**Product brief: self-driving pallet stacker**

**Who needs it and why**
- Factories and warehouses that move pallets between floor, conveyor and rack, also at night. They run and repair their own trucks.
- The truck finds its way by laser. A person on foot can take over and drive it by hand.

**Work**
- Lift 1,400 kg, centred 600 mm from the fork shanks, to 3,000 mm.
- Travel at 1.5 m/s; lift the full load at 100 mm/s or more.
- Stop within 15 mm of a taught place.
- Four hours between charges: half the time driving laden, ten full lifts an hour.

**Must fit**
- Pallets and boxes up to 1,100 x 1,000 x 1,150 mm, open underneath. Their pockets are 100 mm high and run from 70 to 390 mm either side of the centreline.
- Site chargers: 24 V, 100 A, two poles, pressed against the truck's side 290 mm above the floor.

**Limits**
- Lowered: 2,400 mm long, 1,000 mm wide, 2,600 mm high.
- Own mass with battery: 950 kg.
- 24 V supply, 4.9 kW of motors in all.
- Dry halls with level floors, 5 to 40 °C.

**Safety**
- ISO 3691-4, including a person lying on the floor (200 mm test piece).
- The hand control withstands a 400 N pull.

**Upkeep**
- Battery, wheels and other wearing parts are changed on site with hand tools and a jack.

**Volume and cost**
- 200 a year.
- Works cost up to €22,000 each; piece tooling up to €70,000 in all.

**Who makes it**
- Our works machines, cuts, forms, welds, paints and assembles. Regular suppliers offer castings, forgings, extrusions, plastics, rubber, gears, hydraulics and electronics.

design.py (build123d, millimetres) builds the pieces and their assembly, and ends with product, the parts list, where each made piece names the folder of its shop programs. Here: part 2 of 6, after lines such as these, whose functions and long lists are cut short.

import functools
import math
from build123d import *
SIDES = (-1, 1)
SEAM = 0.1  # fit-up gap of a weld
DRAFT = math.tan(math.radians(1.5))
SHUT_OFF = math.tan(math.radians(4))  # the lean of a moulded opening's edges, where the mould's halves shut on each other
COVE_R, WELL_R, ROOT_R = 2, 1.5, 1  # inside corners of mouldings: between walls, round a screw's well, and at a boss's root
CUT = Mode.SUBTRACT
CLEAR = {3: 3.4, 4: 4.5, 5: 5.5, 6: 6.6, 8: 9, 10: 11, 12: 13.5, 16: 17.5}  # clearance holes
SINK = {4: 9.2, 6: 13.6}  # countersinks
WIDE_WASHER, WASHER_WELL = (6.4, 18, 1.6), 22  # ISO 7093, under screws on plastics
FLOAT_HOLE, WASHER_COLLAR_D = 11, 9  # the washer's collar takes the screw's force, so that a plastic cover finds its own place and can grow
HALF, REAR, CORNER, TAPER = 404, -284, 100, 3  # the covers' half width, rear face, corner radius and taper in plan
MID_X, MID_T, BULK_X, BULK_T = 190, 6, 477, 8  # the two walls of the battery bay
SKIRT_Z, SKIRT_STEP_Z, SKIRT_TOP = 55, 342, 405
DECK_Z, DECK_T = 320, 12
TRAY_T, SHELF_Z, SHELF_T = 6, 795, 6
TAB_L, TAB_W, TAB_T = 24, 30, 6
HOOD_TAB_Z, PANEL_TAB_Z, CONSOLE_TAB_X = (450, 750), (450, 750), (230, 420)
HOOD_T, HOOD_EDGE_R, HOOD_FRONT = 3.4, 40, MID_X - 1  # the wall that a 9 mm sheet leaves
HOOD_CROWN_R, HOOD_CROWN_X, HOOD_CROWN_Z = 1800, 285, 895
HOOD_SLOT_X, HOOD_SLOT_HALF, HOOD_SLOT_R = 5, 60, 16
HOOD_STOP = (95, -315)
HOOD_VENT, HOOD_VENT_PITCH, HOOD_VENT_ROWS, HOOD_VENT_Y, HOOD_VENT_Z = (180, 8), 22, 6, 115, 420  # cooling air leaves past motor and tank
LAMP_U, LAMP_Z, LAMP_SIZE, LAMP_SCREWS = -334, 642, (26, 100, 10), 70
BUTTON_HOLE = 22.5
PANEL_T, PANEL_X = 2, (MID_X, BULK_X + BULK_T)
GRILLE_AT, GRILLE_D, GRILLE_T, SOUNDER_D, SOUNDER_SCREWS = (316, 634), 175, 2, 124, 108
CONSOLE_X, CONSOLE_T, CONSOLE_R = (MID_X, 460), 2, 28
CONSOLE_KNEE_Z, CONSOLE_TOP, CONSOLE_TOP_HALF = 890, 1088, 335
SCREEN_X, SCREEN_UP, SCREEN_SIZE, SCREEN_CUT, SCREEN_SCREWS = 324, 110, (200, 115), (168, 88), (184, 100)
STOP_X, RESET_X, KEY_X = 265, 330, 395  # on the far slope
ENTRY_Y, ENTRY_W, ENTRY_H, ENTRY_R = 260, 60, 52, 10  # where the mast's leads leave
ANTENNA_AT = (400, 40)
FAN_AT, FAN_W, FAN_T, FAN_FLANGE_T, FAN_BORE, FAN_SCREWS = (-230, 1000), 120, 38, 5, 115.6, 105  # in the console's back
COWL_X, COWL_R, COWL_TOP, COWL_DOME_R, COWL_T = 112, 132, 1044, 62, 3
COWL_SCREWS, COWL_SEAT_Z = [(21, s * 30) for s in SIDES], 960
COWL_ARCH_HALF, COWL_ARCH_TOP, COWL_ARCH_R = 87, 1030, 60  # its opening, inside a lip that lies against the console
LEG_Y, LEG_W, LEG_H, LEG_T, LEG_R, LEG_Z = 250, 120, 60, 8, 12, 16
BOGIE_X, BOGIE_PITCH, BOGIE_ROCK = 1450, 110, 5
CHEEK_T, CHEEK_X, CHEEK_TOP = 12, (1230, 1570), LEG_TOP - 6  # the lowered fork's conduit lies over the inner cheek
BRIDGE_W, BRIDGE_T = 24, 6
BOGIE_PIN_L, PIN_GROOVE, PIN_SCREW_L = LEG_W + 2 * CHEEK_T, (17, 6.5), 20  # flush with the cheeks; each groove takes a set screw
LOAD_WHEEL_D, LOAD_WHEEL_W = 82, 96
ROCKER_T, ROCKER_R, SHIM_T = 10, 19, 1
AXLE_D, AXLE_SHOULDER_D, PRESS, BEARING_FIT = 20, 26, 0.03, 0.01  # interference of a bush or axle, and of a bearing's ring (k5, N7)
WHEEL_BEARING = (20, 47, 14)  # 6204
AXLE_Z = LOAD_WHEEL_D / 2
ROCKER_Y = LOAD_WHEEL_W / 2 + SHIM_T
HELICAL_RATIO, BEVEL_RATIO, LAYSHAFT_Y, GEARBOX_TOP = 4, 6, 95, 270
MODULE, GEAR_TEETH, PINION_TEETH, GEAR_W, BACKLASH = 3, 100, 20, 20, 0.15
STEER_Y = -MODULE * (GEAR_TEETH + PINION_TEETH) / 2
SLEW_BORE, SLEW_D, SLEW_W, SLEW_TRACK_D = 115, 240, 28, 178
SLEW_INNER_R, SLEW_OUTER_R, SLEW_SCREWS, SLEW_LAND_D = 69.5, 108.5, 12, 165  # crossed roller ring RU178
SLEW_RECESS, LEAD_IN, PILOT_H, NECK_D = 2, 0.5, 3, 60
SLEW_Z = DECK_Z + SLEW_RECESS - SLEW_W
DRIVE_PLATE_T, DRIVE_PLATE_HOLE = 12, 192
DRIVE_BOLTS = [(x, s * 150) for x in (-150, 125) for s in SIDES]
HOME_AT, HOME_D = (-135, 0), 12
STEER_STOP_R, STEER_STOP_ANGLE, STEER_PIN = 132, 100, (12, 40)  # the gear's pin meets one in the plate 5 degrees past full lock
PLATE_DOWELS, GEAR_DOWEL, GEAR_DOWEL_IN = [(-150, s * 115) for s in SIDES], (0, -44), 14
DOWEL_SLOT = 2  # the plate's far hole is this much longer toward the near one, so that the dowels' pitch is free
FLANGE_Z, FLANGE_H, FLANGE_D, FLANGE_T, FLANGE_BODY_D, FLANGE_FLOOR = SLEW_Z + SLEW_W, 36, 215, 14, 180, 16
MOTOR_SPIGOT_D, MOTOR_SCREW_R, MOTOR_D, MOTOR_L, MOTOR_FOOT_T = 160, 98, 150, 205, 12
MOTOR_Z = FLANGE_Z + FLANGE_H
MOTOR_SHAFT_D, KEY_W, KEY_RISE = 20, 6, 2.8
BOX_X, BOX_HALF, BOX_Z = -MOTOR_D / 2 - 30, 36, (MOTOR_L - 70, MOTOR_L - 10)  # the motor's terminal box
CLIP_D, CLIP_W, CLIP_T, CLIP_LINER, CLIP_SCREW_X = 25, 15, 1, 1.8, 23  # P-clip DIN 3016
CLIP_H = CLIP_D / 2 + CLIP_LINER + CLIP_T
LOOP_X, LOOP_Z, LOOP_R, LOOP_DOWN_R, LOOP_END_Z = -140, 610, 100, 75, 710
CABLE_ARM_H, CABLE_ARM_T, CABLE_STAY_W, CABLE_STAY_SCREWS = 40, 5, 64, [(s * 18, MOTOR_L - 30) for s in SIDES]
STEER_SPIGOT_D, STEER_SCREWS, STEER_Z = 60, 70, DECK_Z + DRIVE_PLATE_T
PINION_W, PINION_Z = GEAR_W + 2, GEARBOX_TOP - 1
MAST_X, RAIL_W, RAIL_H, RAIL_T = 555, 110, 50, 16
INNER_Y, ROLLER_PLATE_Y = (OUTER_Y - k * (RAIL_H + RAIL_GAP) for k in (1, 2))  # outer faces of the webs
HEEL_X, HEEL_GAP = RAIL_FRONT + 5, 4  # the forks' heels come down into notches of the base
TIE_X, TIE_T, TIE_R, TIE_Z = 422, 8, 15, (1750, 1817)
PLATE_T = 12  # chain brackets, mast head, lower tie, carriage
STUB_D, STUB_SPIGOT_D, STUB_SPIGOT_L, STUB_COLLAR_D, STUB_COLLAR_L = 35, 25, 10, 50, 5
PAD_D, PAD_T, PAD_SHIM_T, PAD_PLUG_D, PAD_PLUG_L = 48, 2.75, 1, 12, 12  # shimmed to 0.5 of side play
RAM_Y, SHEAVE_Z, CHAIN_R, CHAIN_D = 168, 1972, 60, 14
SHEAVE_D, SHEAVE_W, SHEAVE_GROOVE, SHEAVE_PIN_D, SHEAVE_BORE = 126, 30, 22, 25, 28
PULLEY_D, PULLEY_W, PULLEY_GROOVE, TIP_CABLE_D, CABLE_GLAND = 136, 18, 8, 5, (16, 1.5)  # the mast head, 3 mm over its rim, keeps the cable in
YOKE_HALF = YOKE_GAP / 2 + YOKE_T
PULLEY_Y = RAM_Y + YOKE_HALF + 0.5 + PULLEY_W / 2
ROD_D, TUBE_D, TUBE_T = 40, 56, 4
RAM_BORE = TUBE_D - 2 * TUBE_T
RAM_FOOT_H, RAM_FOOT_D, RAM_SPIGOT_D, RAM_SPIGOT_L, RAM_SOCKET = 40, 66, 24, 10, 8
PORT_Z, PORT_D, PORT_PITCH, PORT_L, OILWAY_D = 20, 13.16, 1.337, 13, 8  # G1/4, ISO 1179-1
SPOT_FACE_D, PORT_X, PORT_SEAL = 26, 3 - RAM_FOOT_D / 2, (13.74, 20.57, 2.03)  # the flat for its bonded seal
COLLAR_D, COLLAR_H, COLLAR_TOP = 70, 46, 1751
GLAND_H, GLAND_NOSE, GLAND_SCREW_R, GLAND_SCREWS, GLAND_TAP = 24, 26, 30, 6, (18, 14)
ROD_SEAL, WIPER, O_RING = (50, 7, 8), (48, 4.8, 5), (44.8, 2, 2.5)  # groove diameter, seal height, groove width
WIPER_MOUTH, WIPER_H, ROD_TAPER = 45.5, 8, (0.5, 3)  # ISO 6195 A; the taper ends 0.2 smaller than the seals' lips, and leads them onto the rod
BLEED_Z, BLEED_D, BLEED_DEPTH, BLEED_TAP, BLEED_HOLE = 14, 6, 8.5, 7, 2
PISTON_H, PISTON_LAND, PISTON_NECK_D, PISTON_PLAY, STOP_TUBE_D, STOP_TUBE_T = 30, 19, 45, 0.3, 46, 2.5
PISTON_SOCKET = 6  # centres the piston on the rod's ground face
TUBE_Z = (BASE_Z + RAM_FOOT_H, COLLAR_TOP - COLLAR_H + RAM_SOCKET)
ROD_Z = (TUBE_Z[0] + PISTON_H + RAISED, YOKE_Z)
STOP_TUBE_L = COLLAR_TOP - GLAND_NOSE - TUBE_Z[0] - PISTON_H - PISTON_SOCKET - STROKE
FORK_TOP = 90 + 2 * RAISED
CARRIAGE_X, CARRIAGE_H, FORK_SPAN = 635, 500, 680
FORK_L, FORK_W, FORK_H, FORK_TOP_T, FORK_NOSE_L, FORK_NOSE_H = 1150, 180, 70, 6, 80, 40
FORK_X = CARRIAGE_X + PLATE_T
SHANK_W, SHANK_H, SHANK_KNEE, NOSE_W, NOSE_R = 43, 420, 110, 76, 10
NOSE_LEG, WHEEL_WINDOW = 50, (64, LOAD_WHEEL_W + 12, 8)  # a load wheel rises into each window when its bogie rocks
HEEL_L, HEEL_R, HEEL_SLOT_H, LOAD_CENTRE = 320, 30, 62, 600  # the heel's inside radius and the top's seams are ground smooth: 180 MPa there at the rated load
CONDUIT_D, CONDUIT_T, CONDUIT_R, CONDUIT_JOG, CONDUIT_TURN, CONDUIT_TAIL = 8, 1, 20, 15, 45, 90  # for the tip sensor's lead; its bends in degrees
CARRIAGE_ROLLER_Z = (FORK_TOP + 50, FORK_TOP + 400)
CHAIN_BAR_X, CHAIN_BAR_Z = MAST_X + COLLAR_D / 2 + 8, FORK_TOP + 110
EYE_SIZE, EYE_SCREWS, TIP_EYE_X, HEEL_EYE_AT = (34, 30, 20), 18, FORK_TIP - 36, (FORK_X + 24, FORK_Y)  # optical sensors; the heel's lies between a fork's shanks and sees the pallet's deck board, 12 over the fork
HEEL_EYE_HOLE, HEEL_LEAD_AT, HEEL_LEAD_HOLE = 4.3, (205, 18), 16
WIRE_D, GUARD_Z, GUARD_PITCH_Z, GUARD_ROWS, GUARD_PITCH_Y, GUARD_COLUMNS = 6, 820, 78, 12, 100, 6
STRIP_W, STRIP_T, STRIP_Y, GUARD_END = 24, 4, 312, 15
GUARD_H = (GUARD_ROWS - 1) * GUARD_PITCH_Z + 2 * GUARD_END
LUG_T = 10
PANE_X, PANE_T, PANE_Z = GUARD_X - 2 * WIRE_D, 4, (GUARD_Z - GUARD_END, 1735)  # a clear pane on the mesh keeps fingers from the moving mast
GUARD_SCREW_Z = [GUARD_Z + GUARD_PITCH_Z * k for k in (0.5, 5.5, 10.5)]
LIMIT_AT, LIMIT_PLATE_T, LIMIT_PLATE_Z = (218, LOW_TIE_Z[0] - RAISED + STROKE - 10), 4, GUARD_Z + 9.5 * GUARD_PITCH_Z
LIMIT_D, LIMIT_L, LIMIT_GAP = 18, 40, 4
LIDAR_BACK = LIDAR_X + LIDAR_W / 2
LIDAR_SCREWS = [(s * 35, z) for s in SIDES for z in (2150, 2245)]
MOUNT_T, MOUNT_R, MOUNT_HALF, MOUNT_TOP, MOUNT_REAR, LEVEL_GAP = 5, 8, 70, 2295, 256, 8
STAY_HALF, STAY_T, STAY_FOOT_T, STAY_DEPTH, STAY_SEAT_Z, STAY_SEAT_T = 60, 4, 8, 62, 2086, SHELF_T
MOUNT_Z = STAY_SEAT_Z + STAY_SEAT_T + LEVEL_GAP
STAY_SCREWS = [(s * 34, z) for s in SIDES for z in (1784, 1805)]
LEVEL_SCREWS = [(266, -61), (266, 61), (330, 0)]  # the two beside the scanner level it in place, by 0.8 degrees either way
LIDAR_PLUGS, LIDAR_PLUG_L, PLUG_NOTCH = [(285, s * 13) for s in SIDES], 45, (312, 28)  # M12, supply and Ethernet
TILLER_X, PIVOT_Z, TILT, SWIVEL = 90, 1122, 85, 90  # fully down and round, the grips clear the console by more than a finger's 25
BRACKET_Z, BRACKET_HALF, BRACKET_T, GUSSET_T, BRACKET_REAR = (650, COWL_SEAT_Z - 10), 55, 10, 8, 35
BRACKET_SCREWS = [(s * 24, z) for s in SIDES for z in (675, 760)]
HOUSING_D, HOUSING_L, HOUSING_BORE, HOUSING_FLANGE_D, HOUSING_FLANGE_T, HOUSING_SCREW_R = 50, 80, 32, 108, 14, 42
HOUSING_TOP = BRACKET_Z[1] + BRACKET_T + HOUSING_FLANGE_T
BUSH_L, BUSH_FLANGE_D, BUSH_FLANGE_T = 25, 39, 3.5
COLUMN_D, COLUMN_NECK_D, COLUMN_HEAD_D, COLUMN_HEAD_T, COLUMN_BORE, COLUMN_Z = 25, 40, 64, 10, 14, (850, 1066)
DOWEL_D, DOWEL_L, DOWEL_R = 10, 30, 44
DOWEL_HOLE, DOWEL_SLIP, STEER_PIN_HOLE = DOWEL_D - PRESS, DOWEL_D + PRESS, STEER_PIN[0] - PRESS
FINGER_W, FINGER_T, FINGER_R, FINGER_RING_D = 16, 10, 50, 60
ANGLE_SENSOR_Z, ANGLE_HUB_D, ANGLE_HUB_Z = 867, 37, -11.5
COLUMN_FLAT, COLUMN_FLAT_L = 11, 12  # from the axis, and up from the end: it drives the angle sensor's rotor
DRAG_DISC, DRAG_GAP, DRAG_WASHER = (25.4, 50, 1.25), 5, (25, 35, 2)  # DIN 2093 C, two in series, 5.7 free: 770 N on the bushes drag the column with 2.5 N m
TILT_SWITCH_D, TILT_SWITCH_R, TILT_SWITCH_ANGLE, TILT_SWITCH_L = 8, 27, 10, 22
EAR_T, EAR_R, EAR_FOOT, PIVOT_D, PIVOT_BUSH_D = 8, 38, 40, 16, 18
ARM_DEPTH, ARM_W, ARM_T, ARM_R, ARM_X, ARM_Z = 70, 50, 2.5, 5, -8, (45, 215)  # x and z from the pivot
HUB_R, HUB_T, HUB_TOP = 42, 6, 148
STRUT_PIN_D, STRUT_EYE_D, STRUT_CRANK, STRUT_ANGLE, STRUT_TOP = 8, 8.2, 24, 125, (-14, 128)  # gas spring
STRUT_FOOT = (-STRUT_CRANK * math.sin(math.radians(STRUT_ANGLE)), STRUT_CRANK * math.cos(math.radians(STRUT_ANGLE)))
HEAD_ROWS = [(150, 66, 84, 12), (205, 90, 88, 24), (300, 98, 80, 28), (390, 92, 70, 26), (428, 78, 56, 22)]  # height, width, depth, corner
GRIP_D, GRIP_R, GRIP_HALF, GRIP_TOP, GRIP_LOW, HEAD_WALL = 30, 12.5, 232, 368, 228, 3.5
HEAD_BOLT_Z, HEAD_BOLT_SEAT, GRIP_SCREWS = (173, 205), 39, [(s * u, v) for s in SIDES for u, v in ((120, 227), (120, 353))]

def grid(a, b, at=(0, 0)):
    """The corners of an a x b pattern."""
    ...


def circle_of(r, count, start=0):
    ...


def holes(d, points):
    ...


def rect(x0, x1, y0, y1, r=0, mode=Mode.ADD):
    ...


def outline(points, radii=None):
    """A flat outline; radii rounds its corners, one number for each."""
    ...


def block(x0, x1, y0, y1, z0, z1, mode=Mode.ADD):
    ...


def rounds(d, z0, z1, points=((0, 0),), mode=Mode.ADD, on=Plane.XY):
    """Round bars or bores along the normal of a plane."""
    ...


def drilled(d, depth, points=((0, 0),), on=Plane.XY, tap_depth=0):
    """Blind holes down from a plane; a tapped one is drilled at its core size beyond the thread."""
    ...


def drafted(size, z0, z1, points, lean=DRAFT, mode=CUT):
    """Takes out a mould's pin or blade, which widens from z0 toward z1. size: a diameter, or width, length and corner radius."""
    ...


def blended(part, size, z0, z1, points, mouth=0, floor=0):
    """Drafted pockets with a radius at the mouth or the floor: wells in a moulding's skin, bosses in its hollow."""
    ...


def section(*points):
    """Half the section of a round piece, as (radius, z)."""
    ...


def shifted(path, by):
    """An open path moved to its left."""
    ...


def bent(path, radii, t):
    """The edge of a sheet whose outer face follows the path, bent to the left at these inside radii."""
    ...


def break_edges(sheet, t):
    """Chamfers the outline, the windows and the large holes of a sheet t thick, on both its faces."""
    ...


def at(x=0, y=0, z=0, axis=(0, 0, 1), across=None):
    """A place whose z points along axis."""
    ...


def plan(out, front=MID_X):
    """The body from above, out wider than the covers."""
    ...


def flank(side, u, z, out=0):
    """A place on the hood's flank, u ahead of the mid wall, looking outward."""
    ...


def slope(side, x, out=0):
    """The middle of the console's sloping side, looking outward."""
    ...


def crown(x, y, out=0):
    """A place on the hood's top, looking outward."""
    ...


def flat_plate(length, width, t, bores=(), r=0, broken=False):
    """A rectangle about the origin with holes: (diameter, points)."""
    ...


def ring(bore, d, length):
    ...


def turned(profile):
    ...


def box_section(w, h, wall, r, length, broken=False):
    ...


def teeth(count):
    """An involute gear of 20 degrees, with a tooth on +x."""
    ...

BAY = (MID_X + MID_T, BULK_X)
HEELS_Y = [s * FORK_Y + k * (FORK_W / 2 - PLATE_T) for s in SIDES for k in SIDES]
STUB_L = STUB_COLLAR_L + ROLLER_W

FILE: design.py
def make_roller_stub():
    spigot, collar, seat = STUB_SPIGOT_D / 2 - 0.1, STUB_COLLAR_D / 2, (STUB_D + BEARING_FIT) / 2
    with BuildPart() as stub:
        revolve(section((PAD_PLUG_D / 2, -STUB_SPIGOT_L), (spigot - 0.5, -STUB_SPIGOT_L), (spigot, 0.5 - STUB_SPIGOT_L), (spigot, 0), (collar, 0), (collar, STUB_COLLAR_L), (seat, STUB_COLLAR_L), (seat, STUB_L - 1), (seat - 1, STUB_L), (PAD_PLUG_D / 2, STUB_L)), Axis.Z)
    return stub.part


def make_side_pad():  # keeps the roller on and guides the mast sideways; the rail's web keeps it in its stub
    plug, r = PAD_PLUG_D / 2 + 0.04, PAD_D / 2
    return turned([(0, -PAD_PLUG_L), (plug - 1, -PAD_PLUG_L), (plug, 1 - PAD_PLUG_L), (plug, 0), (r, 0), (r, PAD_T - 1), (r - 1, PAD_T), (0, PAD_T)])


def grooved_wheel(d, bore, width, groove, floor):
    r, a, b = d / 2, width / 2, groove / 2
    return turned([(bore / 2, 0.5 - a), (bore / 2 + 0.5, -a), (r - 1, -a), (r, 1 - a), (r, -b), (floor, -b), (floor, b), (r, b), (r, a - 1), (r - 1, a), (bore / 2 + 0.5, a), (bore / 2, a - 0.5)])


def make_sheave():
    return grooved_wheel(SHEAVE_D, SHEAVE_BORE, SHEAVE_W, SHEAVE_GROOVE, CHAIN_R - CHAIN_D / 2)


def make_cable_pulley():
    return grooved_wheel(PULLEY_D, SHEAVE_PIN_D + 0.2, PULLEY_W, PULLEY_GROOVE, CHAIN_R - TIP_CABLE_D / 2)


CIRCLIPS = {8: (7.6, 0.8, 0.9), 16: (15.2, 1, 1.1), 25: (23.9, 1.2, 1.3)}  # DIN 471: groove diameter, ring, groove width
PIN_PLAY, PIN_HEAD_T, PIN_TAIL = 0.06, 3, 2.5
PINS = {"sheave": (SHEAVE_PIN_D, 2 * YOKE_HALF + PULLEY_W + 1.5), "pivot": (PIVOT_D, ARM_W + 2 * HUB_T + 0.5), "strut": (STRUT_PIN_D, ARM_W + 2 * HUB_T + 0.5)}  # diameter, grip


def headed_pin(d, grip):
    """Its head lies under z = 0, and its circlip's groove begins at the grip."""
    groove, _, wide = CIRCLIPS[d]
    r, head, end = (d - PIN_PLAY) / 2, d / 2 + 3, grip + wide + PIN_TAIL
    return turned([(0, -PIN_HEAD_T), (head - 0.5, -PIN_HEAD_T), (head, 0.5 - PIN_HEAD_T), (head, 0), (r, 0), (r, grip), (groove / 2, grip), (groove / 2, grip + wide), (r, grip + wide), (r, end - 0.7), (r - 0.7, end), (0, end)])


def make_sheave_pin():
    return headed_pin(*PINS["sheave"])


def make_guard_lug():
    return flat_plate(STRIP_W, 30, LUG_T, [(6, [(0, 0)])])


def make_guard_strip():
    return flat_plate(STRIP_W, GUARD_H, STRIP_T, [(CLEAR[6], [(0, z - GUARD_Z + GUARD_END - GUARD_H / 2) for z in GUARD_SCREW_Z])], 3, broken=True)


CROSS_WIRE_L = 2 * STRIP_Y + STRIP_W - 6


def wire(length):
    with BuildPart() as bar:
        rounds(WIRE_D, 0, length)
    return bar.part


def make_cross_wire():
    return wire(CROSS_WIRE_L)


def make_upright_wire():
    return wire(GUARD_H)


GUARD_SCREWS = [(s * STRIP_Y, z) for s in SIDES for z in GUARD_SCREW_Z]
PANE_HALF, PANE_R, PANE_SWITCH_HOLE = STRIP_Y + STRIP_W / 2 + 6, 10, 32


def make_guard_pane():
    with BuildPart() as pane:
        with BuildSketch():
            rect(-PANE_HALF, PANE_HALF, *PANE_Z, PANE_R)
            holes(FLOAT_HOLE, GUARD_SCREWS)
            holes(PANE_SWITCH_HOLE, [LIMIT_AT])
        extrude(amount=PANE_T)
    return pane.part


def make_limit_plate():
    return flat_plate(40, GUARD_PITCH_Z + 12, LIMIT_PLATE_T, [(LIMIT_D, [(0, LIMIT_AT[1] - LIMIT_PLATE_Z)])], 3)


# Rams

def make_ram_foot():
    r, spigot, socket = RAM_FOOT_D / 2, RAM_SPIGOT_D / 2, TUBE_D / 2 + 0.15
    with BuildPart() as foot:
        revolve(section((0, -RAM_SPIGOT_L), (spigot - 1, -RAM_SPIGOT_L), (spigot, 1 - RAM_SPIGOT_L), (spigot, 0), (r, 0), (r, RAM_FOOT_H + RAM_SOCKET), (socket, RAM_FOOT_H + RAM_SOCKET), (socket, RAM_FOOT_H), (0, RAM_FOOT_H)), Axis.Z)
        drilled(OILWAY_D, RAM_FOOT_H - PORT_Z, on=Plane.XY.offset(RAM_FOOT_H))
        port = Plane(at(PORT_X, 0, PORT_Z, (-1, 0, 0)))
        rounds(SPOT_FACE_D, 0, r, mode=CUT, on=port)
        drilled(PORT_D - PORT_PITCH, OILWAY_D / 2 - PORT_X, on=port)
        rounds(PORT_D, -PORT_L, 0, mode=CUT, on=port)
    return foot.part


def make_ram_tube():
    return ring(RAM_BORE, TUBE_D, TUBE_Z[1] - TUBE_Z[0])


BLEED = at(0, -COLLAR_D / 2, BLEED_Z, (0, -1, 0))


def make_ram_collar():
    r, bore, socket = COLLAR_D / 2, RAM_BORE / 2, TUBE_D / 2 + 0.15
    with BuildPart() as collar:
        revolve(section((socket, 0), (r - 2, 0), (r, 4), (r, COLLAR_H), (bore + 0.8, COLLAR_H), (bore, COLLAR_H - 2), (bore, RAM_SOCKET), (socket, RAM_SOCKET)), Axis.Z)
        drilled(5, GLAND_TAP[0], circle_of(GLAND_SCREW_R, GLAND_SCREWS), Plane.XY.offset(COLLAR_H), GLAND_TAP[1])
        drilled(BLEED_D, BLEED_DEPTH, on=Plane(BLEED), tap_depth=BLEED_TAP)  # the drill's cone is the bleed screw's seat
        rounds(BLEED_HOLE, -r, 0, mode=CUT, on=Plane(BLEED))
    return collar.part


ROD_SEAL_Z, WIPER_Z, O_RING_Z, GLAND_BORE = 4, 17, -10, ROD_D + 0.15


def make_ram_gland():
    bore, nose, r = GLAND_BORE / 2, RAM_BORE / 2 - 0.03, COLLAR_D / 2
    with BuildPart() as gland:
        revolve(section((bore, 1 - GLAND_NOSE), (bore + 1, -GLAND_NOSE), (nose - 0.7, -GLAND_NOSE), (nose, 0.7 - GLAND_NOSE), (nose, 0), (r, 0), (r, GLAND_H), (bore, GLAND_H)), Axis.Z)
        for (d, _, wide), z in ((ROD_SEAL, ROD_SEAL_Z), (WIPER, WIPER_Z)):
            rounds(d, z, z + wide, mode=CUT)
        rounds(WIPER_MOUTH, WIPER_Z, GLAND_H, mode=CUT)  # the wiper's lip stands out here
        revolve(section((O_RING[0] / 2, O_RING_Z), (nose, O_RING_Z), (nose, O_RING_Z + O_RING[2]), (O_RING[0] / 2, O_RING_Z + O_RING[2])), Axis.Z, mode=CUT)
        rounds(CLEAR[5], 0, GLAND_H, circle_of(GLAND_SCREW_R, GLAND_SCREWS), CUT)
    return gland.part


ROD_TAP = (34, 28)  # drilled and tapped depth


def make_ram_rod():
    r, length = ROD_D / 2, ROD_Z[1] - ROD_Z[0]
    with BuildPart() as rod:
        revolve(section((0, 0), (r, 0), (r, length - ROD_TAPER[1]), (r - ROD_TAPER[0], length), (0, length)), Axis.Z)
        for end in (Plane.XY.offset(length), Plane.YX):
            drilled(12, ROD_TAP[0], on=end, tap_depth=ROD_TAP[1])
    return rod.part


PISTON_POCKET, PISTON_RECESS = (20, 14), (40, 2)
BYPASS_D, BYPASS_R, BYPASS_Z = 5, 15.5, 24


def make_ram_piston():
    """It only guides the rod: two drillings let the oil past its land."""
    r, neck, pocket, recess = (RAM_BORE - PISTON_PLAY) / 2, PISTON_NECK_D / 2, PISTON_POCKET[0] / 2, PISTON_RECESS[0] / 2
    socket, top = ROD_D / 2 + 0.02, PISTON_H + PISTON_SOCKET
    with BuildPart() as piston:
        revolve(section((recess, 0), (r - 1, 0), (r, 1), (r, PISTON_LAND), (neck, PISTON_LAND), (neck, top), (socket + LEAD_IN, top), (socket, top - LEAD_IN), (socket, PISTON_H), (CLEAR[12] / 2, PISTON_H), (CLEAR[12] / 2, PISTON_POCKET[1]), (pocket, PISTON_POCKET[1]), (pocket, PISTON_RECESS[1]), (recess, PISTON_RECESS[1])), Axis.Z)
        drilled(BYPASS_D, BYPASS_Z + 1.5, [(s * BYPASS_R, 0) for s in SIDES], Plane(at(axis=(0, 0, -1))))
        for s in SIDES:
            drilled(BYPASS_D - 1, neck - BYPASS_R, on=Plane(at(s * neck, 0, BYPASS_Z, (s, 0, 0))))
    return piston.part


def make_stop_tube():
    return ring(STOP_TUBE_D - 2 * STOP_TUBE_T, STOP_TUBE_D, STOP_TUBE_L)


# Carriage

def make_carriage_plate():
    with BuildPart() as plate:
        with BuildSketch():
            rect(-FORK_SPAN / 2 - PLATE_T, FORK_SPAN / 2 + PLATE_T, -FORK_TOP_T, CARRIAGE_H, 4)
            with Locations(*[(y, 0) for y in HEELS_Y]):  # the forks' heels pass through
                Rectangle(2 * PLATE_T + 2 * SEAM, 2 * HEEL_SLOT_H, mode=CUT)
            rect(-130, 130, 190, CARRIAGE_H - 100, 30, CUT)
            holes(HEEL_LEAD_HOLE, [HEEL_LEAD_AT])
        extrude(amount=PLATE_T)
        break_edges(plate, PLATE_T)
    return plate.part


def make_roller_plate():
    low, high = (z - FORK_TOP for z in CARRIAGE_ROLLER_Z)
    front = CARRIAGE_X - MAST_X
    with BuildPart() as plate:
        with BuildSketch():
            add(outline([(-32, low - 38), (HEEL_X - MAST_X - 7, low - 38), (HEEL_X - MAST_X + 11, -FORK_TOP_T), (front, -FORK_TOP_T), (front, high + 38), (-32, high + 38)], [30, 20, 6, 0, 0, 30]))
            holes(STUB_SPIGOT_D, [(0, low), (0, high)])
        extrude(amount=PLATE_T)
    return plate.part


def eye_screws(x, y):
    return [(x + s * EYE_SCREWS / 2, y) for s in SIDES]


def make_chain_bar():
    half, chain = ROLLER_PLATE_Y - PLATE_T, MAST_X + CHAIN_R
    with BuildPart() as bar:
        with BuildSketch():
            rect(CHAIN_BAR_X, CARRIAGE_X, -half, half)
            holes(CLEAR[16], [(chain, s * RAM_Y) for s in SIDES])
            holes(CABLE_GLAND[0], [(chain, s * PULLEY_Y) for s in SIDES])
            holes(6, [(chain, 0)])  # for the eye of the height encoder's wire
        extrude(amount=PLATE_T)
    return bar.part


NOSE_X = FORK_L - FORK_NOSE_L - NOSE_LEG  # the nose butts on the sides here, flush with them, so that its taper runs out to the full width
HEEL = [(0, HEEL_SLOT_H), (-PLATE_T, HEEL_SLOT_H), (HEEL_X - FORK_X, HEEL_SLOT_H - 22), (HEEL_X - FORK_X, -FORK_H)], [0, 0, 20, 6]


def make_fork_side():
    end = NOSE_X
    with BuildPart() as side:
        extrude(outline([*HEEL[0], (end - 140, -FORK_H), (end, -FORK_NOSE_H), (end, 0), (SHANK_W, 0), (SHANK_W, SHANK_KNEE), (14, SHANK_H), (0, SHANK_H)], [*HEEL[1], 100, 0, 0, HEEL_R, 100, 4, 0]), PLATE_T)
        break_edges(side, PLATE_T)
    return side.part


def make_heel_plate():
    """It doubles a fork's side where the blade turns into the shank."""
    with BuildPart() as plate:
        extrude(outline([*HEEL[0], (HEEL_L - 60, -FORK_H), (HEEL_L, -30), (HEEL_L, 0), (SHANK_W, 0), (SHANK_W, SHANK_KNEE), (8, SHANK_KNEE + 60), (0, SHANK_KNEE + 60)], [*HEEL[1], 30, 10, 0, HEEL_R, 30, 3, 0]), PLATE_T)
        break_edges(plate, PLATE_T)
    return plate.part


def nose_path():
    half = [(NOSE_X, -FORK_W / 2), (NOSE_X + NOSE_LEG, -FORK_W / 2), (FORK_L, -NOSE_W / 2)]
    return half + [(x, -y) for x, y in half[::-1]]


def make_fork_top():
    with BuildPart() as top:
        with BuildSketch():
            rect(0, NOSE_X, PLATE_T - FORK_W / 2, FORK_W / 2 - PLATE_T)
            add(outline(nose_path(), [0, *[NOSE_R + FORK_TOP_T] * 4, 0]))
            with Locations(*[(BOGIE_X - FORK_X + s * BOGIE_PITCH / 2, 0) for s in SIDES]):
                RectangleRounded(*WHEEL_WINDOW, mode=CUT)
            for s in SIDES:  # the heel plates lie flush here
                rect(0, HEEL_L + SEAM, s * (FORK_W / 2 - 2 * PLATE_T), s * FORK_W / 2, mode=CUT)
            holes(HEEL_EYE_HOLE, eye_screws(HEEL_EYE_AT[0] - FORK_X, 0))
        extrude(amount=-FORK_TOP_T)
        break_edges(top, FORK_TOP_T)
        with Locations(*eye_screws(TIP_EYE_X - FORK_X, 0)):
            CounterSinkHole(CLEAR[4] / 2, SINK[4] / 2, counter_sink_angle=90)
    return top.part


NOSE_FOLD = nose_path(), [NOSE_R] * 4, FORK_TOP_T


def make_fork_nose():
    with BuildPart() as nose:
        extrude(Pos(0, 0, -FORK_NOSE_H) * bent(*NOSE_FOLD), FORK_NOSE_H - FORK_TOP_T)
        rounds(14, FORK_L - FORK_TOP_T, FORK_L, [(0, -FORK_TOP_T - EYE_SIZE[2] / 2 - 4)], CUT, Plane.YZ)
    return nose.part


def conduit_path():
    """In the corner under the fork's top: along heel plate and side, then in toward the tip sensor."""
    side, turn = FORK_W / 2 - PLATE_T - CONDUIT_D / 2, math.radians(CONDUIT_TURN)
    jog, end = HEEL_L + 10, NOSE_X - 20
    return [(0, PLATE_T - side), (jog, PLATE_T - side), (jog + PLATE_T / math.tan(math.radians(CONDUIT_JOG)), -side), (end, -side), (end + CONDUIT_TAIL * math.cos(turn), CONDUIT_TAIL * math.sin(turn) - side)]


def make_fork_conduit():
    with BuildPart() as conduit:
        with BuildLine():
            FilletPolyline(*conduit_path(), radius=CONDUIT_R)
        with BuildSketch(Plane((*conduit_path()[0], 0), z_dir=(1, 0, 0))):
            Circle(CONDUIT_D / 2)
            Circle(CONDUIT_D / 2 - CONDUIT_T, mode=CUT)
        sweep()
    return conduit.part


# Bogies

ROCKER_BUSH_D, ROCKER_AXLE_D = 23, AXLE_D - PRESS  # the leg's cheeks also keep the rockers on their axles


def make_rocker():
    rock = math.radians(BOGIE_ROCK)
    top = (CHEEK_TOP - BRIDGE_T - AXLE_Z - BRIDGE_W / 2 * math.tan(rock)) * math.cos(rock)  # meets the bridge at the end of the swing
    end = BOGIE_PITCH / 2 + ROCKER_R
    with BuildPart() as rocker:
        with BuildSketch():
            add(outline([(-end, -ROCKER_R), (-25, -23), (25, -23), (end, -ROCKER_R), (end, ROCKER_R), (25, top), (-25, top), (-end, ROCKER_R)], [16, 0, 0, 16, 16, 10, 10, 16]))
            holes(ROCKER_AXLE_D, [(s * BOGIE_PITCH / 2, 0) for s in SIDES])
            holes(ROCKER_BUSH_D, [(0, 0)])
        extrude(amount=ROCKER_T)
    return rocker.part


WHEEL_AXLE_HALF, WHEEL_AXLE_STEP = ROCKER_Y + ROCKER_T - 0.5, LOAD_WHEEL_W / 2 - WHEEL_BEARING[2]


def make_wheel_axle():
    r, end, step = (AXLE_D + BEARING_FIT) / 2, WHEEL_AXLE_HALF, WHEEL_AXLE_STEP
    half = [(AXLE_SHOULDER_D / 2, step), (r, step), (r, end - 1), (r - 1, end), (0, end)]
    return turned([(x, -z) for x, z in half[::-1]] + half)


PIN_SCREW_Y = (LEG_W + CHEEK_T) / 2


def make_bogie_pin():
    r, end, floor, a, b = (AXLE_D - PIN_PLAY) / 2, BOGIE_PIN_L / 2, PIN_GROOVE[0] / 2, PIN_SCREW_Y - PIN_GROOVE[1] / 2, PIN_SCREW_Y + PIN_GROOVE[1] / 2
    half = [(r, a), (floor, a), (floor, b), (r, b), (r, end - 0.7), (r - 0.7, end), (0, end)]
    return turned([(x, -z) for x, z in half[::-1]] + half)


# Drive and steering

INNER_SCREWS, OUTER_SCREWS = (circle_of(r, SLEW_SCREWS, 180 / SLEW_SCREWS) for r in (SLEW_INNER_R, SLEW_OUTER_R))
MOTOR_SCREWS, STEER_HOLES = circle_of(MOTOR_SCREW_R, 4, 45), grid(STEER_SCREWS, STEER_SCREWS, (0, STEER_Y))
GEAR_HUB = SLEW_Z - GEARBOX_TOP
HOME_HOLE_D = 16
STEER_STOPS = [circle_of(STEER_STOP_R, 1, s * STEER_STOP_ANGLE)[0] for s in SIDES]


def make_drive_plate():
    seat = (SLEW_D + 0.1) / 2
    with BuildPart() as plate:
        with BuildSketch():
            add(outline([(-174, -174), (-60, -236), (60, -236), (149, -174), (149, 174), (-174, 174)], [20] * 6))
            holes(DRIVE_PLATE_HOLE, [(0, 0)])
            holes(CLEAR[12], DRIVE_BOLTS)
            holes(8, OUTER_SCREWS)
            holes(STEER_SPIGOT_D, [(0, STEER_Y)])
            holes(6, STEER_HOLES)
            holes(HOME_D, [HOME_AT])
            holes(STEER_PIN_HOLE, STEER_STOPS)
            holes(DOWEL_SLIP, PLATE_DOWELS[:1])
            with Locations(PLATE_DOWELS[1]):
                SlotCenterToCenter(DOWEL_SLOT, DOWEL_SLIP, rotation=90, mode=CUT)
        extrude(amount=DRIVE_PLATE_T)
        revolve(section((0, 0), (seat + LEAD_IN, 0), (seat, LEAD_IN), (seat, SLEW_RECESS), (0, SLEW_RECESS)), Axis.Z, mode=CUT)
    return plate.part


def make_steering_gear():
    with BuildPart() as gear:
        extrude(teeth(GEAR_TEETH), GEAR_W)
        pilot, top = SLEW_BORE / 2 - 0.03, GEAR_HUB + PILOT_H
        revolve(section((0, GEAR_W), (SLEW_LAND_D / 2, GEAR_W), (SLEW_LAND_D / 2, GEAR_HUB), (pilot, GEAR_HUB), (pilot, top - 0.7), (pilot - 0.7, top), (0, top)), Axis.Z)
        rounds(NECK_D, 0, top, mode=CUT)
        rounds(CLEAR[8], 0, top, INNER_SCREWS, CUT)
        rounds(HOME_HOLE_D, 0, GEAR_W, [HOME_AT], CUT)  # the home switch finds this hole
        rounds(STEER_PIN_HOLE, 0, GEAR_W, [(STEER_STOP_R, 0)], CUT)
        rounds(DOWEL_SLIP, 0, top, [GEAR_DOWEL], CUT)
    return gear.part


def make_steering_pinion():
    with BuildPart() as pinion:
        extrude(teeth(PINION_TEETH), PINION_W)
        rounds(MOTOR_SHAFT_D, 0, PINION_W, mode=CUT)
        block(0, MOTOR_SHAFT_D / 2 + KEY_RISE, -KEY_W / 2, KEY_W / 2, 0, PINION_W, CUT)  # DIN 6885 keyway
    return pinion.part


def make_motor_flange():
    pilot, land, body, r, under = SLEW_BORE / 2 - 0.03, SLEW_LAND_D / 2, FLANGE_BODY_D / 2, FLANGE_D / 2, FLANGE_H - FLANGE_T
    with BuildPart() as flange:
        revolve(section((NECK_D / 2, -PILOT_H), (pilot - 0.7, -PILOT_H), (pilot, 0.7 - PILOT_H), (pilot, 0), (land, 0), (land, 2), (body, 2), (body, under), (r, under), (r, FLANGE_H), (MOTOR_SPIGOT_D / 2 + 0.7, FLANGE_H), (MOTOR_SPIGOT_D / 2, FLANGE_H - 0.7), (MOTOR_SPIGOT_D / 2, FLANGE_FLOOR), (NECK_D / 2, FLANGE_FLOOR)), Axis.Z)
        rounds(CLEAR[8], 0, FLANGE_FLOOR, INNER_SCREWS, CUT)
        rounds(8, under, FLANGE_H, MOTOR_SCREWS, CUT)
    return flange.part


CABLE_STAY_FOLD = [(BOX_X, MOTOR_Z + CABLE_STAY_SCREWS[0][1] - 12), (BOX_X, LOOP_Z - CLIP_H), (LOOP_X - 12, LOOP_Z - CLIP_H)], [6], CABLE_ARM_T


def make_cable_stay():
    """On the motor's terminal box; it holds the turning end of the leads' loop."""
    with BuildPart() as stay:
        extrude(Plane.XZ * bent(*CABLE_STAY_FOLD), CABLE_STAY_W / 2, both=True)
        rounds(CLEAR[6], BOX_X - CABLE_ARM_T, BOX_X, [(y, MOTOR_Z + z) for y, z in CABLE_STAY_SCREWS], CUT, Plane.YZ)
        rounds(6, LOOP_Z - CLIP_H - CABLE_ARM_T, LOOP_Z - CLIP_H, [(LOOP_X, CLIP_SCREW_X)], CUT)
    return stay.part


def make_cable_arm():
    """It reaches from the tiller's bracket to the steering axis, and holds the fixed end of the loop."""
    with BuildPart() as arm:
        with BuildSketch():
            add(outline([(x, s * CABLE_ARM_H / 2) for x, s in ((-CLIP_W, -1), (BRACKET_FACE, -1), (BRACKET_FACE, 1), (-CLIP_W, 1))], [10, 0, 0, 10]))
            holes(6, [(CLIP_SCREW_X, 0)])
        extrude(amount=CABLE_ARM_T)
    return arm.part


# Covers

def hood_body(inset, front):
    """The hood's skin, inset deep. It is drawn off its tool to the rear, so top, flanks and underside lean that way."""
    path = plan(-inset)
    wide = path[0][1] + (front - path[0][0]) * math.tan(math.radians(TAPER))
    under = DECK_Z - 22 + inset
    with BuildPart() as skin:
        extrude(outline([(front, wide), *path[1:3], (front, -wide)], [0, CORNER - inset, CORNER - inset, 0]), HOOD_CROWN_Z + 10)
        rounds(2 * (HOOD_CROWN_R - inset), -HALF - 20, HALF + 20, [(HOOD_CROWN_X, HOOD_CROWN_Z - HOOD_CROWN_R)], Mode.INTERSECT, Plane.XZ)
        split(bisect_by=Plane(Pos(REAR, 0, under) * Rot(0, TAPER, 0)))
        fillet([e for e in skin.edges() if e.bounding_box().min.Z > SKIRT_TOP and e.center().X < front - 1], HOOD_EDGE_R - inset)
        fillet([e for e in skin.edges() if e.bounding_box().max.Z < DECK_Z and e.center().X < front - 1], 18 - inset)
    return skin.part


HOOD_TAB_U = -TAB_L / 2 - (HOOD_T + TAB_T) * math.tan(math.radians(TAPER))
HOOD_HOLES = [(FLOAT_HOLE, flank(s, HOOD_TAB_U, z)) for s in SIDES for z in HOOD_TAB_Z] + [(BUTTON_HOLE, crown(*HOOD_STOP))] + [(d, flank(s, LAMP_U, LAMP_Z + k * LAMP_SCREWS / 2)) for s in SIDES for d, k in ((CLEAR[4], -1), (10, 0), (CLEAR[4], 1))]
HOOD_VENTS = [(s * HOOD_VENT_Y, HOOD_VENT_Z + k * HOOD_VENT_PITCH) for s in SIDES for k in range(HOOD_VENT_ROWS)]

def make_hood():
    with BuildPart() as hood:
        add(hood_body(0, MID_X + 10))
        add(hood_body(HOOD_T, MID_X + 20), mode=CUT)
        block(REAR - 1, HOOD_FRONT, -HALF - 1, HALF + 1, DECK_Z + 1, HOOD_CROWN_Z, Mode.INTERSECT)
        with BuildSketch(Plane.XY.offset(SHELF_Z)):  # passes the tiller's bracket
            rect(HOOD_SLOT_X, MID_X + 50, -HOOD_SLOT_HALF, HOOD_SLOT_HALF, HOOD_SLOT_R)
        extrude(amount=200, mode=CUT)
        with BuildSketch(Plane.YZ.offset(REAR)):
            with Locations(*HOOD_VENTS):
                SlotOverall(*HOOD_VENT)
        extrude(amount=2 * HOOD_T, both=True, mode=CUT)
        for d, place in HOOD_HOLES:
            rounds(d, -2 * HOOD_T, 1, mode=CUT, on=Plane(place))
    return hood.part


COWL_WELLS = [(x - COWL_X, y) for x, y in COWL_SCREWS]
COWL_FRONT = Plane((HOOD_FRONT - COWL_X, 0, HOOD_CROWN_Z), z_dir=(-1, 0, -DRAFT / 2))


def cowl_dome(inset):
    low = HOOD_CROWN_Z - 60
    return Plane.XZ * outline([(0, low), (COWL_R - inset, low), (COWL_R - inset - (COWL_TOP - inset - low) * DRAFT, COWL_TOP - inset), (0, COWL_TOP - inset)], [0, 0, COWL_DOME_R - inset, 0])


def hood_clearance():
    """The hood's crown as the cowl meets it, with a gap of 1."""
    with BuildPart() as crown_side:
        rounds(2 * HOOD_CROWN_R + 2, -2 * COWL_R, 2 * COWL_R, [(HOOD_CROWN_X - COWL_X, HOOD_CROWN_Z - HOOD_CROWN_R)], on=Plane.XZ)
    return crown_side.part


def cowl_skin():
    """The outside of the cowl, with the wells for its two screws."""
    hood = hood_clearance()
    with BuildPart() as skin:
        revolve(cowl_dome(0), Axis.Z)
        split(bisect_by=COWL_FRONT)
        add(hood, mode=CUT)
        blended(skin, WASHER_WELL, COWL_SEAT_Z + COWL_T, COWL_TOP + 1, COWL_WELLS, floor=WELL_R)
    return skin.part


def cowl_openings():
    """The arch that passes the tiller's bracket, and the slot that slides in round the column."""
    neck, low = COLUMN_NECK_D / 2 + 3, HOOD_CROWN_Z - 20
    foot = COWL_ARCH_HALF + (COWL_ARCH_TOP - low) * SHUT_OFF
    arch = outline([(foot, low), (COWL_ARCH_HALF, COWL_ARCH_TOP), (-COWL_ARCH_HALF, COWL_ARCH_TOP), (-foot, low)], [0, COWL_ARCH_R, COWL_ARCH_R, 0])
    with BuildPart() as openings:
        extrude(Plane.YZ * arch, COWL_R)
        drafted((COWL_R + 2 * neck, 2 * neck, neck - 1), COWL_TOP + 1, COWL_TOP - 20, [(TILLER_X - COWL_X + COWL_R / 2, 0)], SHUT_OFF, Mode.ADD)
    return openings.part


def make_cowl():
    skin, openings = cowl_skin(), cowl_openings()
    with BuildPart() as hollow:
        revolve(cowl_dome(COWL_T), Axis.Z)
        split(bisect_by=COWL_FRONT.offset(COWL_T))
        fillet(hollow.faces().sort_by(Axis.X)[-1].edges().sort_by(Axis.Z)[1:], COVE_R)
        blended(hollow, WASHER_WELL + 2 * COWL_T, COWL_SEAT_Z, COWL_TOP, COWL_WELLS, ROOT_R, WELL_R + COWL_T)
    with BuildPart() as cowl:
        add(skin)
        add(hollow.part, mode=CUT)
        add(openings, mode=CUT)
        rounds(CLEAR[6], COWL_SEAT_Z, COWL_SEAT_Z + COWL_T, COWL_WELLS, CUT)
    return cowl.part


PANEL_SCREWS = [(x, z) for x in (BAY[0] + TAB_L / 2, BAY[1] - TAB_L / 2) for z in PANEL_TAB_Z]


def side_panel(sounder):
    with BuildPart() as panel:
        with BuildSketch():
            rect(*PANEL_X, SKIRT_TOP + 1, SHELF_Z - 1, 3)
            holes(CLEAR[6], PANEL_SCREWS)
            if sounder:
                holes(SOUNDER_D - 8, [GRILLE_AT])
                holes(CLEAR[4], grid(SOUNDER_SCREWS, SOUNDER_SCREWS, GRILLE_AT))
        extrude(amount=PANEL_T)
        break_edges(panel, PANEL_T)
    return panel.part


def make_sounder_panel():
    return side_panel(True)


def make_side_panel():
    return side_panel(False)


def make_grille():
    with BuildPart() as grille:
        with BuildSketch():
            Circle(GRILLE_D / 2)
            with Locations(Rot(0, 0, 45)):
                for row in range(-4, 5):
                    with Locations((0, 12 * row)):
                        SlotOverall(2 * round(math.sqrt(56**2 - (12 * row) ** 2)), 3, mode=CUT)
            holes(CLEAR[4], grid(SOUNDER_SCREWS, SOUNDER_SCREWS))
        extrude(amount=GRILLE_T)
    return grille.part


CONSOLE_PATH = [(HALF, SHELF_Z), (HALF, CONSOLE_KNEE_Z), (CONSOLE_TOP_HALF, CONSOLE_TOP), (-CONSOLE_TOP_HALF, CONSOLE_TOP), (-HALF, CONSOLE_KNEE_Z), (-HALF, SHELF_Z)]
CONSOLE_FOLD = CONSOLE_PATH, [CONSOLE_R] * 4, CONSOLE_T
CONSOLE_SCREW_Z = SHELF_Z + TAB_L / 2


def make_console():
    with BuildPart() as console:
        extrude(Plane.YZ.offset(CONSOLE_X[0]) * bent(*CONSOLE_FOLD), CONSOLE_X[1] - CONSOLE_X[0])
        with BuildSketch(Plane(slope(-1, SCREEN_X))):
            RectangleRounded(*SCREEN_CUT, 3)
            with Locations(*grid(*SCREEN_SCREWS)):
                Circle(CLEAR[4] / 2)
        with BuildSketch(*[Plane(slope(1, x)) for x in (STOP_X, RESET_X, KEY_X)], Plane(at(*ANTENNA_AT, CONSOLE_TOP))):
            Circle(BUTTON_HOLE / 2)
        extrude(amount=-CONSOLE_T, mode=CUT)
        rounds(CLEAR[6], -HALF, HALF, [(x, CONSOLE_SCREW_Z) for x in CONSOLE_TAB_X], CUT, Plane.XZ)
        break_edges(console, CONSOLE_T)
    return console.part


def console_end(notches, bores=()):
    inside = shifted(CONSOLE_PATH, CONSOLE_T + SEAM)
    with BuildPart() as end:
        with BuildSketch():
            add(outline(inside, [0, *[CONSOLE_R] * 4, 0]))
            for y0, y1, high in notches:  # the harness passes here
                rect(y0, y1, SHELF_Z - high, SHELF_Z + high, ENTRY_R, CUT)
            for d, points in bores:
                holes(d, points)
        extrude(amount=CONSOLE_T)
    return end.part


def make_console_back():
    return console_end([(-345, 345, 66)], [(FAN_BORE, [FAN_AT]), (CLEAR[4], grid(FAN_SCREWS, FAN_SCREWS, FAN_AT))])


def make_console_front():
    return console_end([(s * ENTRY_Y - ENTRY_W / 2, s * ENTRY_Y + ENTRY_W / 2, ENTRY_H) for s in SIDES])


# Scanner post

STAY_FRONT = [(TIE_X - STAY_FOOT_T, TIE_Z[1]), (LIDAR_BACK + MOUNT_T, STAY_SEAT_Z)]


def make_stay_foot():
    return flat_plate(2 * STAY_HALF + 12, TIE_Z[1] - TIE_Z[0], STAY_FOOT_T, [(CLEAR[8], [(y, z - sum(TIE_Z) / 2) for y, z in STAY_SCREWS])], 3)


def make_stay_side():
    (x0, z0), (x1, z1) = STAY_FRONT
    with BuildPart() as side:
        with BuildSketch():
            add(outline([(x0, TIE_Z[0]), (x0, z0), (x1, z1), (x1 - STAY_DEPTH - 6, z1), (x0 - STAY_DEPTH + 10, TIE_Z[0])], [0, 0, 0, 0, 8]))
            holes(22, [(x0 + (x1 - x0) * k - STAY_DEPTH / 2 - 3, z0 + (z1 - z0) * k) for k in (0.35, 0.6, 0.85)])
        extrude(amount=STAY_T)
        break_edges(side, STAY_T)
    return side.part


def make_stay_web():
    return flat_plate(2 * (STAY_HALF - STAY_T), round(math.dist(*STAY_FRONT)) - 30, STAY_T)


def plug_notch():
    """Open to the rear, so that fingers reach the scanner's plugs."""
    return outline([(x, s * PLUG_NOTCH[1]) for x, s in ((MOUNT_REAR, -1), (PLUG_NOTCH[0], -1), (PLUG_NOTCH[0], 1), (MOUNT_REAR, 1))], [0, 10, 10, 0])


def make_stay_seat():
    with BuildPart() as seat:
        with BuildSketch():
            rect(MOUNT_REAR, STAY_FRONT[1][0] + 2, -MOUNT_HALF, MOUNT_HALF, 4)
            holes(6, LEVEL_SCREWS)
            add(plug_notch(), mode=CUT)
        extrude(amount=STAY_SEAT_T)
    return seat.part


MOUNT_FOLD = [(MOUNT_REAR, MOUNT_Z), (LIDAR_BACK + MOUNT_T, MOUNT_Z), (LIDAR_BACK + MOUNT_T, MOUNT_TOP)], [MOUNT_R], MOUNT_T


def make_lidar_mount():
    with BuildPart() as mount:
        extrude(Plane.XZ * bent(*MOUNT_FOLD), MOUNT_HALF, both=True)
        rounds(CLEAR[6], MOUNT_Z, MOUNT_Z + MOUNT_T, LEVEL_SCREWS, CUT)
        with BuildSketch(Plane.XY.offset(MOUNT_Z)):
            add(plug_notch())
        extrude(amount=MOUNT_T, mode=CUT)
        rounds(CLEAR[5], LIDAR_BACK, LIDAR_BACK + MOUNT_T, LIDAR_SCREWS, CUT, Plane.YZ)
    return mount.part


# Tiller

BRACKET_FACE = MID_X - BRACKET_T
HOUSING_SCREWS = circle_of(HOUSING_SCREW_R, 4, 45)
DOWEL_X = (FINGER_W + DOWEL_D) / 2
DOWELS = [(DOWEL_X, s * math.sqrt(DOWEL_R**2 - DOWEL_X**2)) for s in SIDES]  # the column's finger meets them at 90 degrees
ANGLE_SCREWS = [(TILLER_X + s * 14, ANGLE_SENSOR_Z) for s in SIDES]


def make_bracket_back():
    with BuildPart() as back:
        with BuildSketch():
            rect(-BRACKET_HALF - 12, BRACKET_HALF + 12, BRACKET_Z[0], SHELF_Z - 2, 5)
            holes(CLEAR[10], BRACKET_SCREWS)
        extrude(amount=BRACKET_T)
    return back.part


def make_bracket_gusset():
    low, top = BRACKET_Z[0] + 10, BRACKET_Z[1]
    with BuildPart() as gusset:
        with BuildSketch():
            add(outline([(BRACKET_FACE, low), (BRACKET_FACE, top), (BRACKET_REAR, top), (BRACKET_REAR, top - 70), (BRACKET_FACE - 40, low)], [0, 0, 0, 20, 10]))
            holes(CLEAR[4], ANGLE_SCREWS)
        extrude(amount=GUSSET_T)
    return gusset.part


def make_bracket_top():
    with BuildPart() as top:
        with BuildSketch():
            rect(COWL_SCREWS[0][0] - 13 - TILLER_X, BRACKET_FACE - TILLER_X, -BRACKET_HALF, BRACKET_HALF, 10)
            holes(HOUSING_D + 0.5, [(0, 0)])
            holes(6, HOUSING_SCREWS + [(x - TILLER_X, y) for x, y in COWL_SCREWS])
        extrude(amount=BRACKET_T)
    return top.part


def make_column_housing():
    bore, r, flange = HOUSING_BORE / 2, HOUSING_D / 2, HOUSING_FLANGE_D / 2
    with BuildPart() as housing:
        revolve(section((bore, LEAD_IN - HOUSING_L), (bore + LEAD_IN, -HOUSING_L), (r - 1, -HOUSING_L), (r, 1 - HOUSING_L), (r, -HOUSING_FLANGE_T), (flange, -HOUSING_FLANGE_T), (flange, 0), (bore + LEAD_IN, 0), (bore, -LEAD_IN)), Axis.Z)
        with Locations(*HOUSING_SCREWS):
            CounterSinkHole(CLEAR[6] / 2, SINK[6] / 2, counter_sink_angle=90)
        rounds(DOWEL_HOLE, -HOUSING_FLANGE_T, 0, DOWELS, CUT)
    return housing.part


COLUMN_SHOULDER = HOUSING_TOP + BUSH_FLANGE_T
DRAG_Z = HOUSING_TOP - HOUSING_L - BUSH_FLANGE_T
COLUMN_CLIP_Z = DRAG_Z - 2 * DRAG_WASHER[2] - DRAG_GAP + 0.1
TILT_SWITCH_AT, TILT_FLAG = (circle_of(TILT_SWITCH_R, 1, TILT_SWITCH_ANGLE - a)[0] for a in (0, TILT))


def make_column():
    bore, r, neck, head, (low, top) = COLUMN_BORE / 2, (COLUMN_D - PIN_PLAY) / 2, COLUMN_NECK_D / 2, COLUMN_HEAD_D / 2, COLUMN_Z
    groove, _, wide = CIRCLIPS[COLUMN_D]
    with BuildPart() as column:
        revolve(section((bore, low), (r - 1, low), (r, low + 1), (r, COLUMN_CLIP_Z - wide), (groove / 2, COLUMN_CLIP_Z - wide), (groove / 2, COLUMN_CLIP_Z), (r, COLUMN_CLIP_Z), (r, COLUMN_SHOULDER), (neck, COLUMN_SHOULDER), (neck, top - COLUMN_HEAD_T), (head, top - COLUMN_HEAD_T), (head, top), (bore, top)), Axis.Z)
        block(-COLUMN_D, -COLUMN_FLAT, -r, r, low, low + COLUMN_FLAT_L, CUT)
    return column.part


def make_stop_finger():
    with BuildPart() as finger:
        with BuildSketch():
            Circle(FINGER_RING_D / 2)
            rect(-FINGER_R, 0, -FINGER_W / 2, FINGER_W / 2, 3)
            holes(COLUMN_NECK_D + 2 * SEAM, [(0, 0)])
        extrude(amount=FINGER_T)
    return finger.part


def make_column_ear():
    low = COLUMN_Z[1] - PIVOT_Z
    with BuildPart() as ear:
        with BuildSketch():
            Circle(EAR_R)
            rect(-EAR_FOOT / 2, EAR_FOOT / 2, low, 0)
            holes(PIVOT_D, [(0, 0)])
            holes(STRUT_PIN_D, [STRUT_FOOT])
            holes(TILT_SWITCH_D, [TILT_SWITCH_AT])
        extrude(amount=EAR_T)
    return ear.part


def make_arm_hub():
    play = 0.2
    spare = math.degrees(play / STRUT_CRANK)
    back, front = ARM_X - ARM_DEPTH / 2 + 9, ARM_X + ARM_DEPTH / 2 - 9
    with BuildPart() as hub:
        with BuildSketch():
            Circle(HUB_R)
            rect(back, front, 0, HUB_TOP, 12)
            SlotArc(CenterArc((0, 0), STRUT_CRANK, 90 + STRUT_ANGLE - TILT + spare, TILT - 2 * spare), STRUT_PIN_D - PIN_PLAY + 2 * play, mode=CUT)  # its ends are the tiller's stops
            holes(PIVOT_BUSH_D, [(0, 0)])
            holes(STRUT_EYE_D, [STRUT_TOP])
            holes(10, [TILT_SWITCH_AT, TILT_FLAG])  # the tilt switch finds these upright and fully down, where the truck brakes
        extrude(amount=HUB_T)
    return hub.part


def make_arm_tube():
    with BuildPart() as tube:
        add(box_section(ARM_DEPTH, ARM_W, ARM_T, ARM_R, ARM_Z[1] - ARM_Z[0]))
        rounds(STRUT_PIN_D + 0.5, -ARM_W, ARM_W, [(STRUT_TOP[0] - ARM_X, STRUT_TOP[1] - ARM_Z[0])], CUT, Plane.XZ)
        rounds(CLEAR[6], -ARM_DEPTH, ARM_DEPTH, [(0, z - ARM_Z[0]) for z in HEAD_BOLT_Z], CUT, Plane.YZ)
    return tube.part


def make_pivot_pin():
    return headed_pin(*PINS["pivot"])


def make_strut_pin():
    return headed_pin(*PINS["strut"])


ARM_BOLTS = [(0, z) for z in HEAD_BOLT_Z]
ARM_SLEEVE_L = ARM_DEPTH - 2 * ARM_T - 0.2  # so that the head's bolts don't crush the tube


def head_body(inset):
    """Half of the head, inset under its skin: x across the grips, y up from the pivot, parted at z = 0."""
    low, top = HEAD_ROWS[0][0] + inset, HEAD_ROWS[-1][0] - inset
    loop = [(30, 160), (GRIP_HALF - 18, GRIP_LOW), (GRIP_HALF, GRIP_TOP)]
    window = [(24, 272), (GRIP_HALF - 46, GRIP_LOW + 22), (GRIP_HALF - 34, GRIP_TOP - GRIP_D), (24, GRIP_TOP - GRIP_D)]
    with BuildPart() as grips:
        with BuildSketch():
            add(outline(shifted([(0, 160), *loop, (0, GRIP_TOP)], inset)[1:-1] + shifted([(0, GRIP_TOP), *[(-x, y) for x, y in loop[::-1]], (0, 160)], inset)[1:-1], [0, 62 - inset, 52 - inset, 52 - inset, 62 - inset, 0]))
            for s in SIDES:
                add(outline([(s * x, y) for x, y in shifted([window[-1], *window, window[0]], -inset)[1:-1]], [r + inset for r in (8, 28, 24, 8)]), mode=CUT)
        extrude(amount=GRIP_D / 2 - inset)
        fillet(grips.edges().group_by(Axis.Z)[-1], GRIP_R - inset)
    with BuildPart() as body:
        for height, width, depth, corner in HEAD_ROWS:
            a, b = width / 2 - inset, depth / 2 - inset
            with BuildSketch(Plane.XZ.offset(-height)):
                add(outline([(a, 0), (a - b * DRAFT, b), (b * DRAFT - a, b), (-a, 0)], [0, corner - inset, corner - inset, 0]))
        loft()
        extrude(Plane.YZ * outline([(low + 0.1, 0), (top - 0.1, 0), (top - 0.1 - 60 * DRAFT, 60), (low + 0.1 + 60 * DRAFT, 60)]), 60, both=True, mode=Mode.INTERSECT)
        ends = body.faces().sort_by(Axis.Y)
        fillet([e for end in (ends[0], ends[-1]) for e in end.edges() if e.center().Z > 0.1], COVE_R + HEAD_WALL - inset)
        add(grips.part)
        fillet([e for e in body.edges(Select.NEW) if e.center().Z > 0.1], COVE_R + inset)
    return body.part
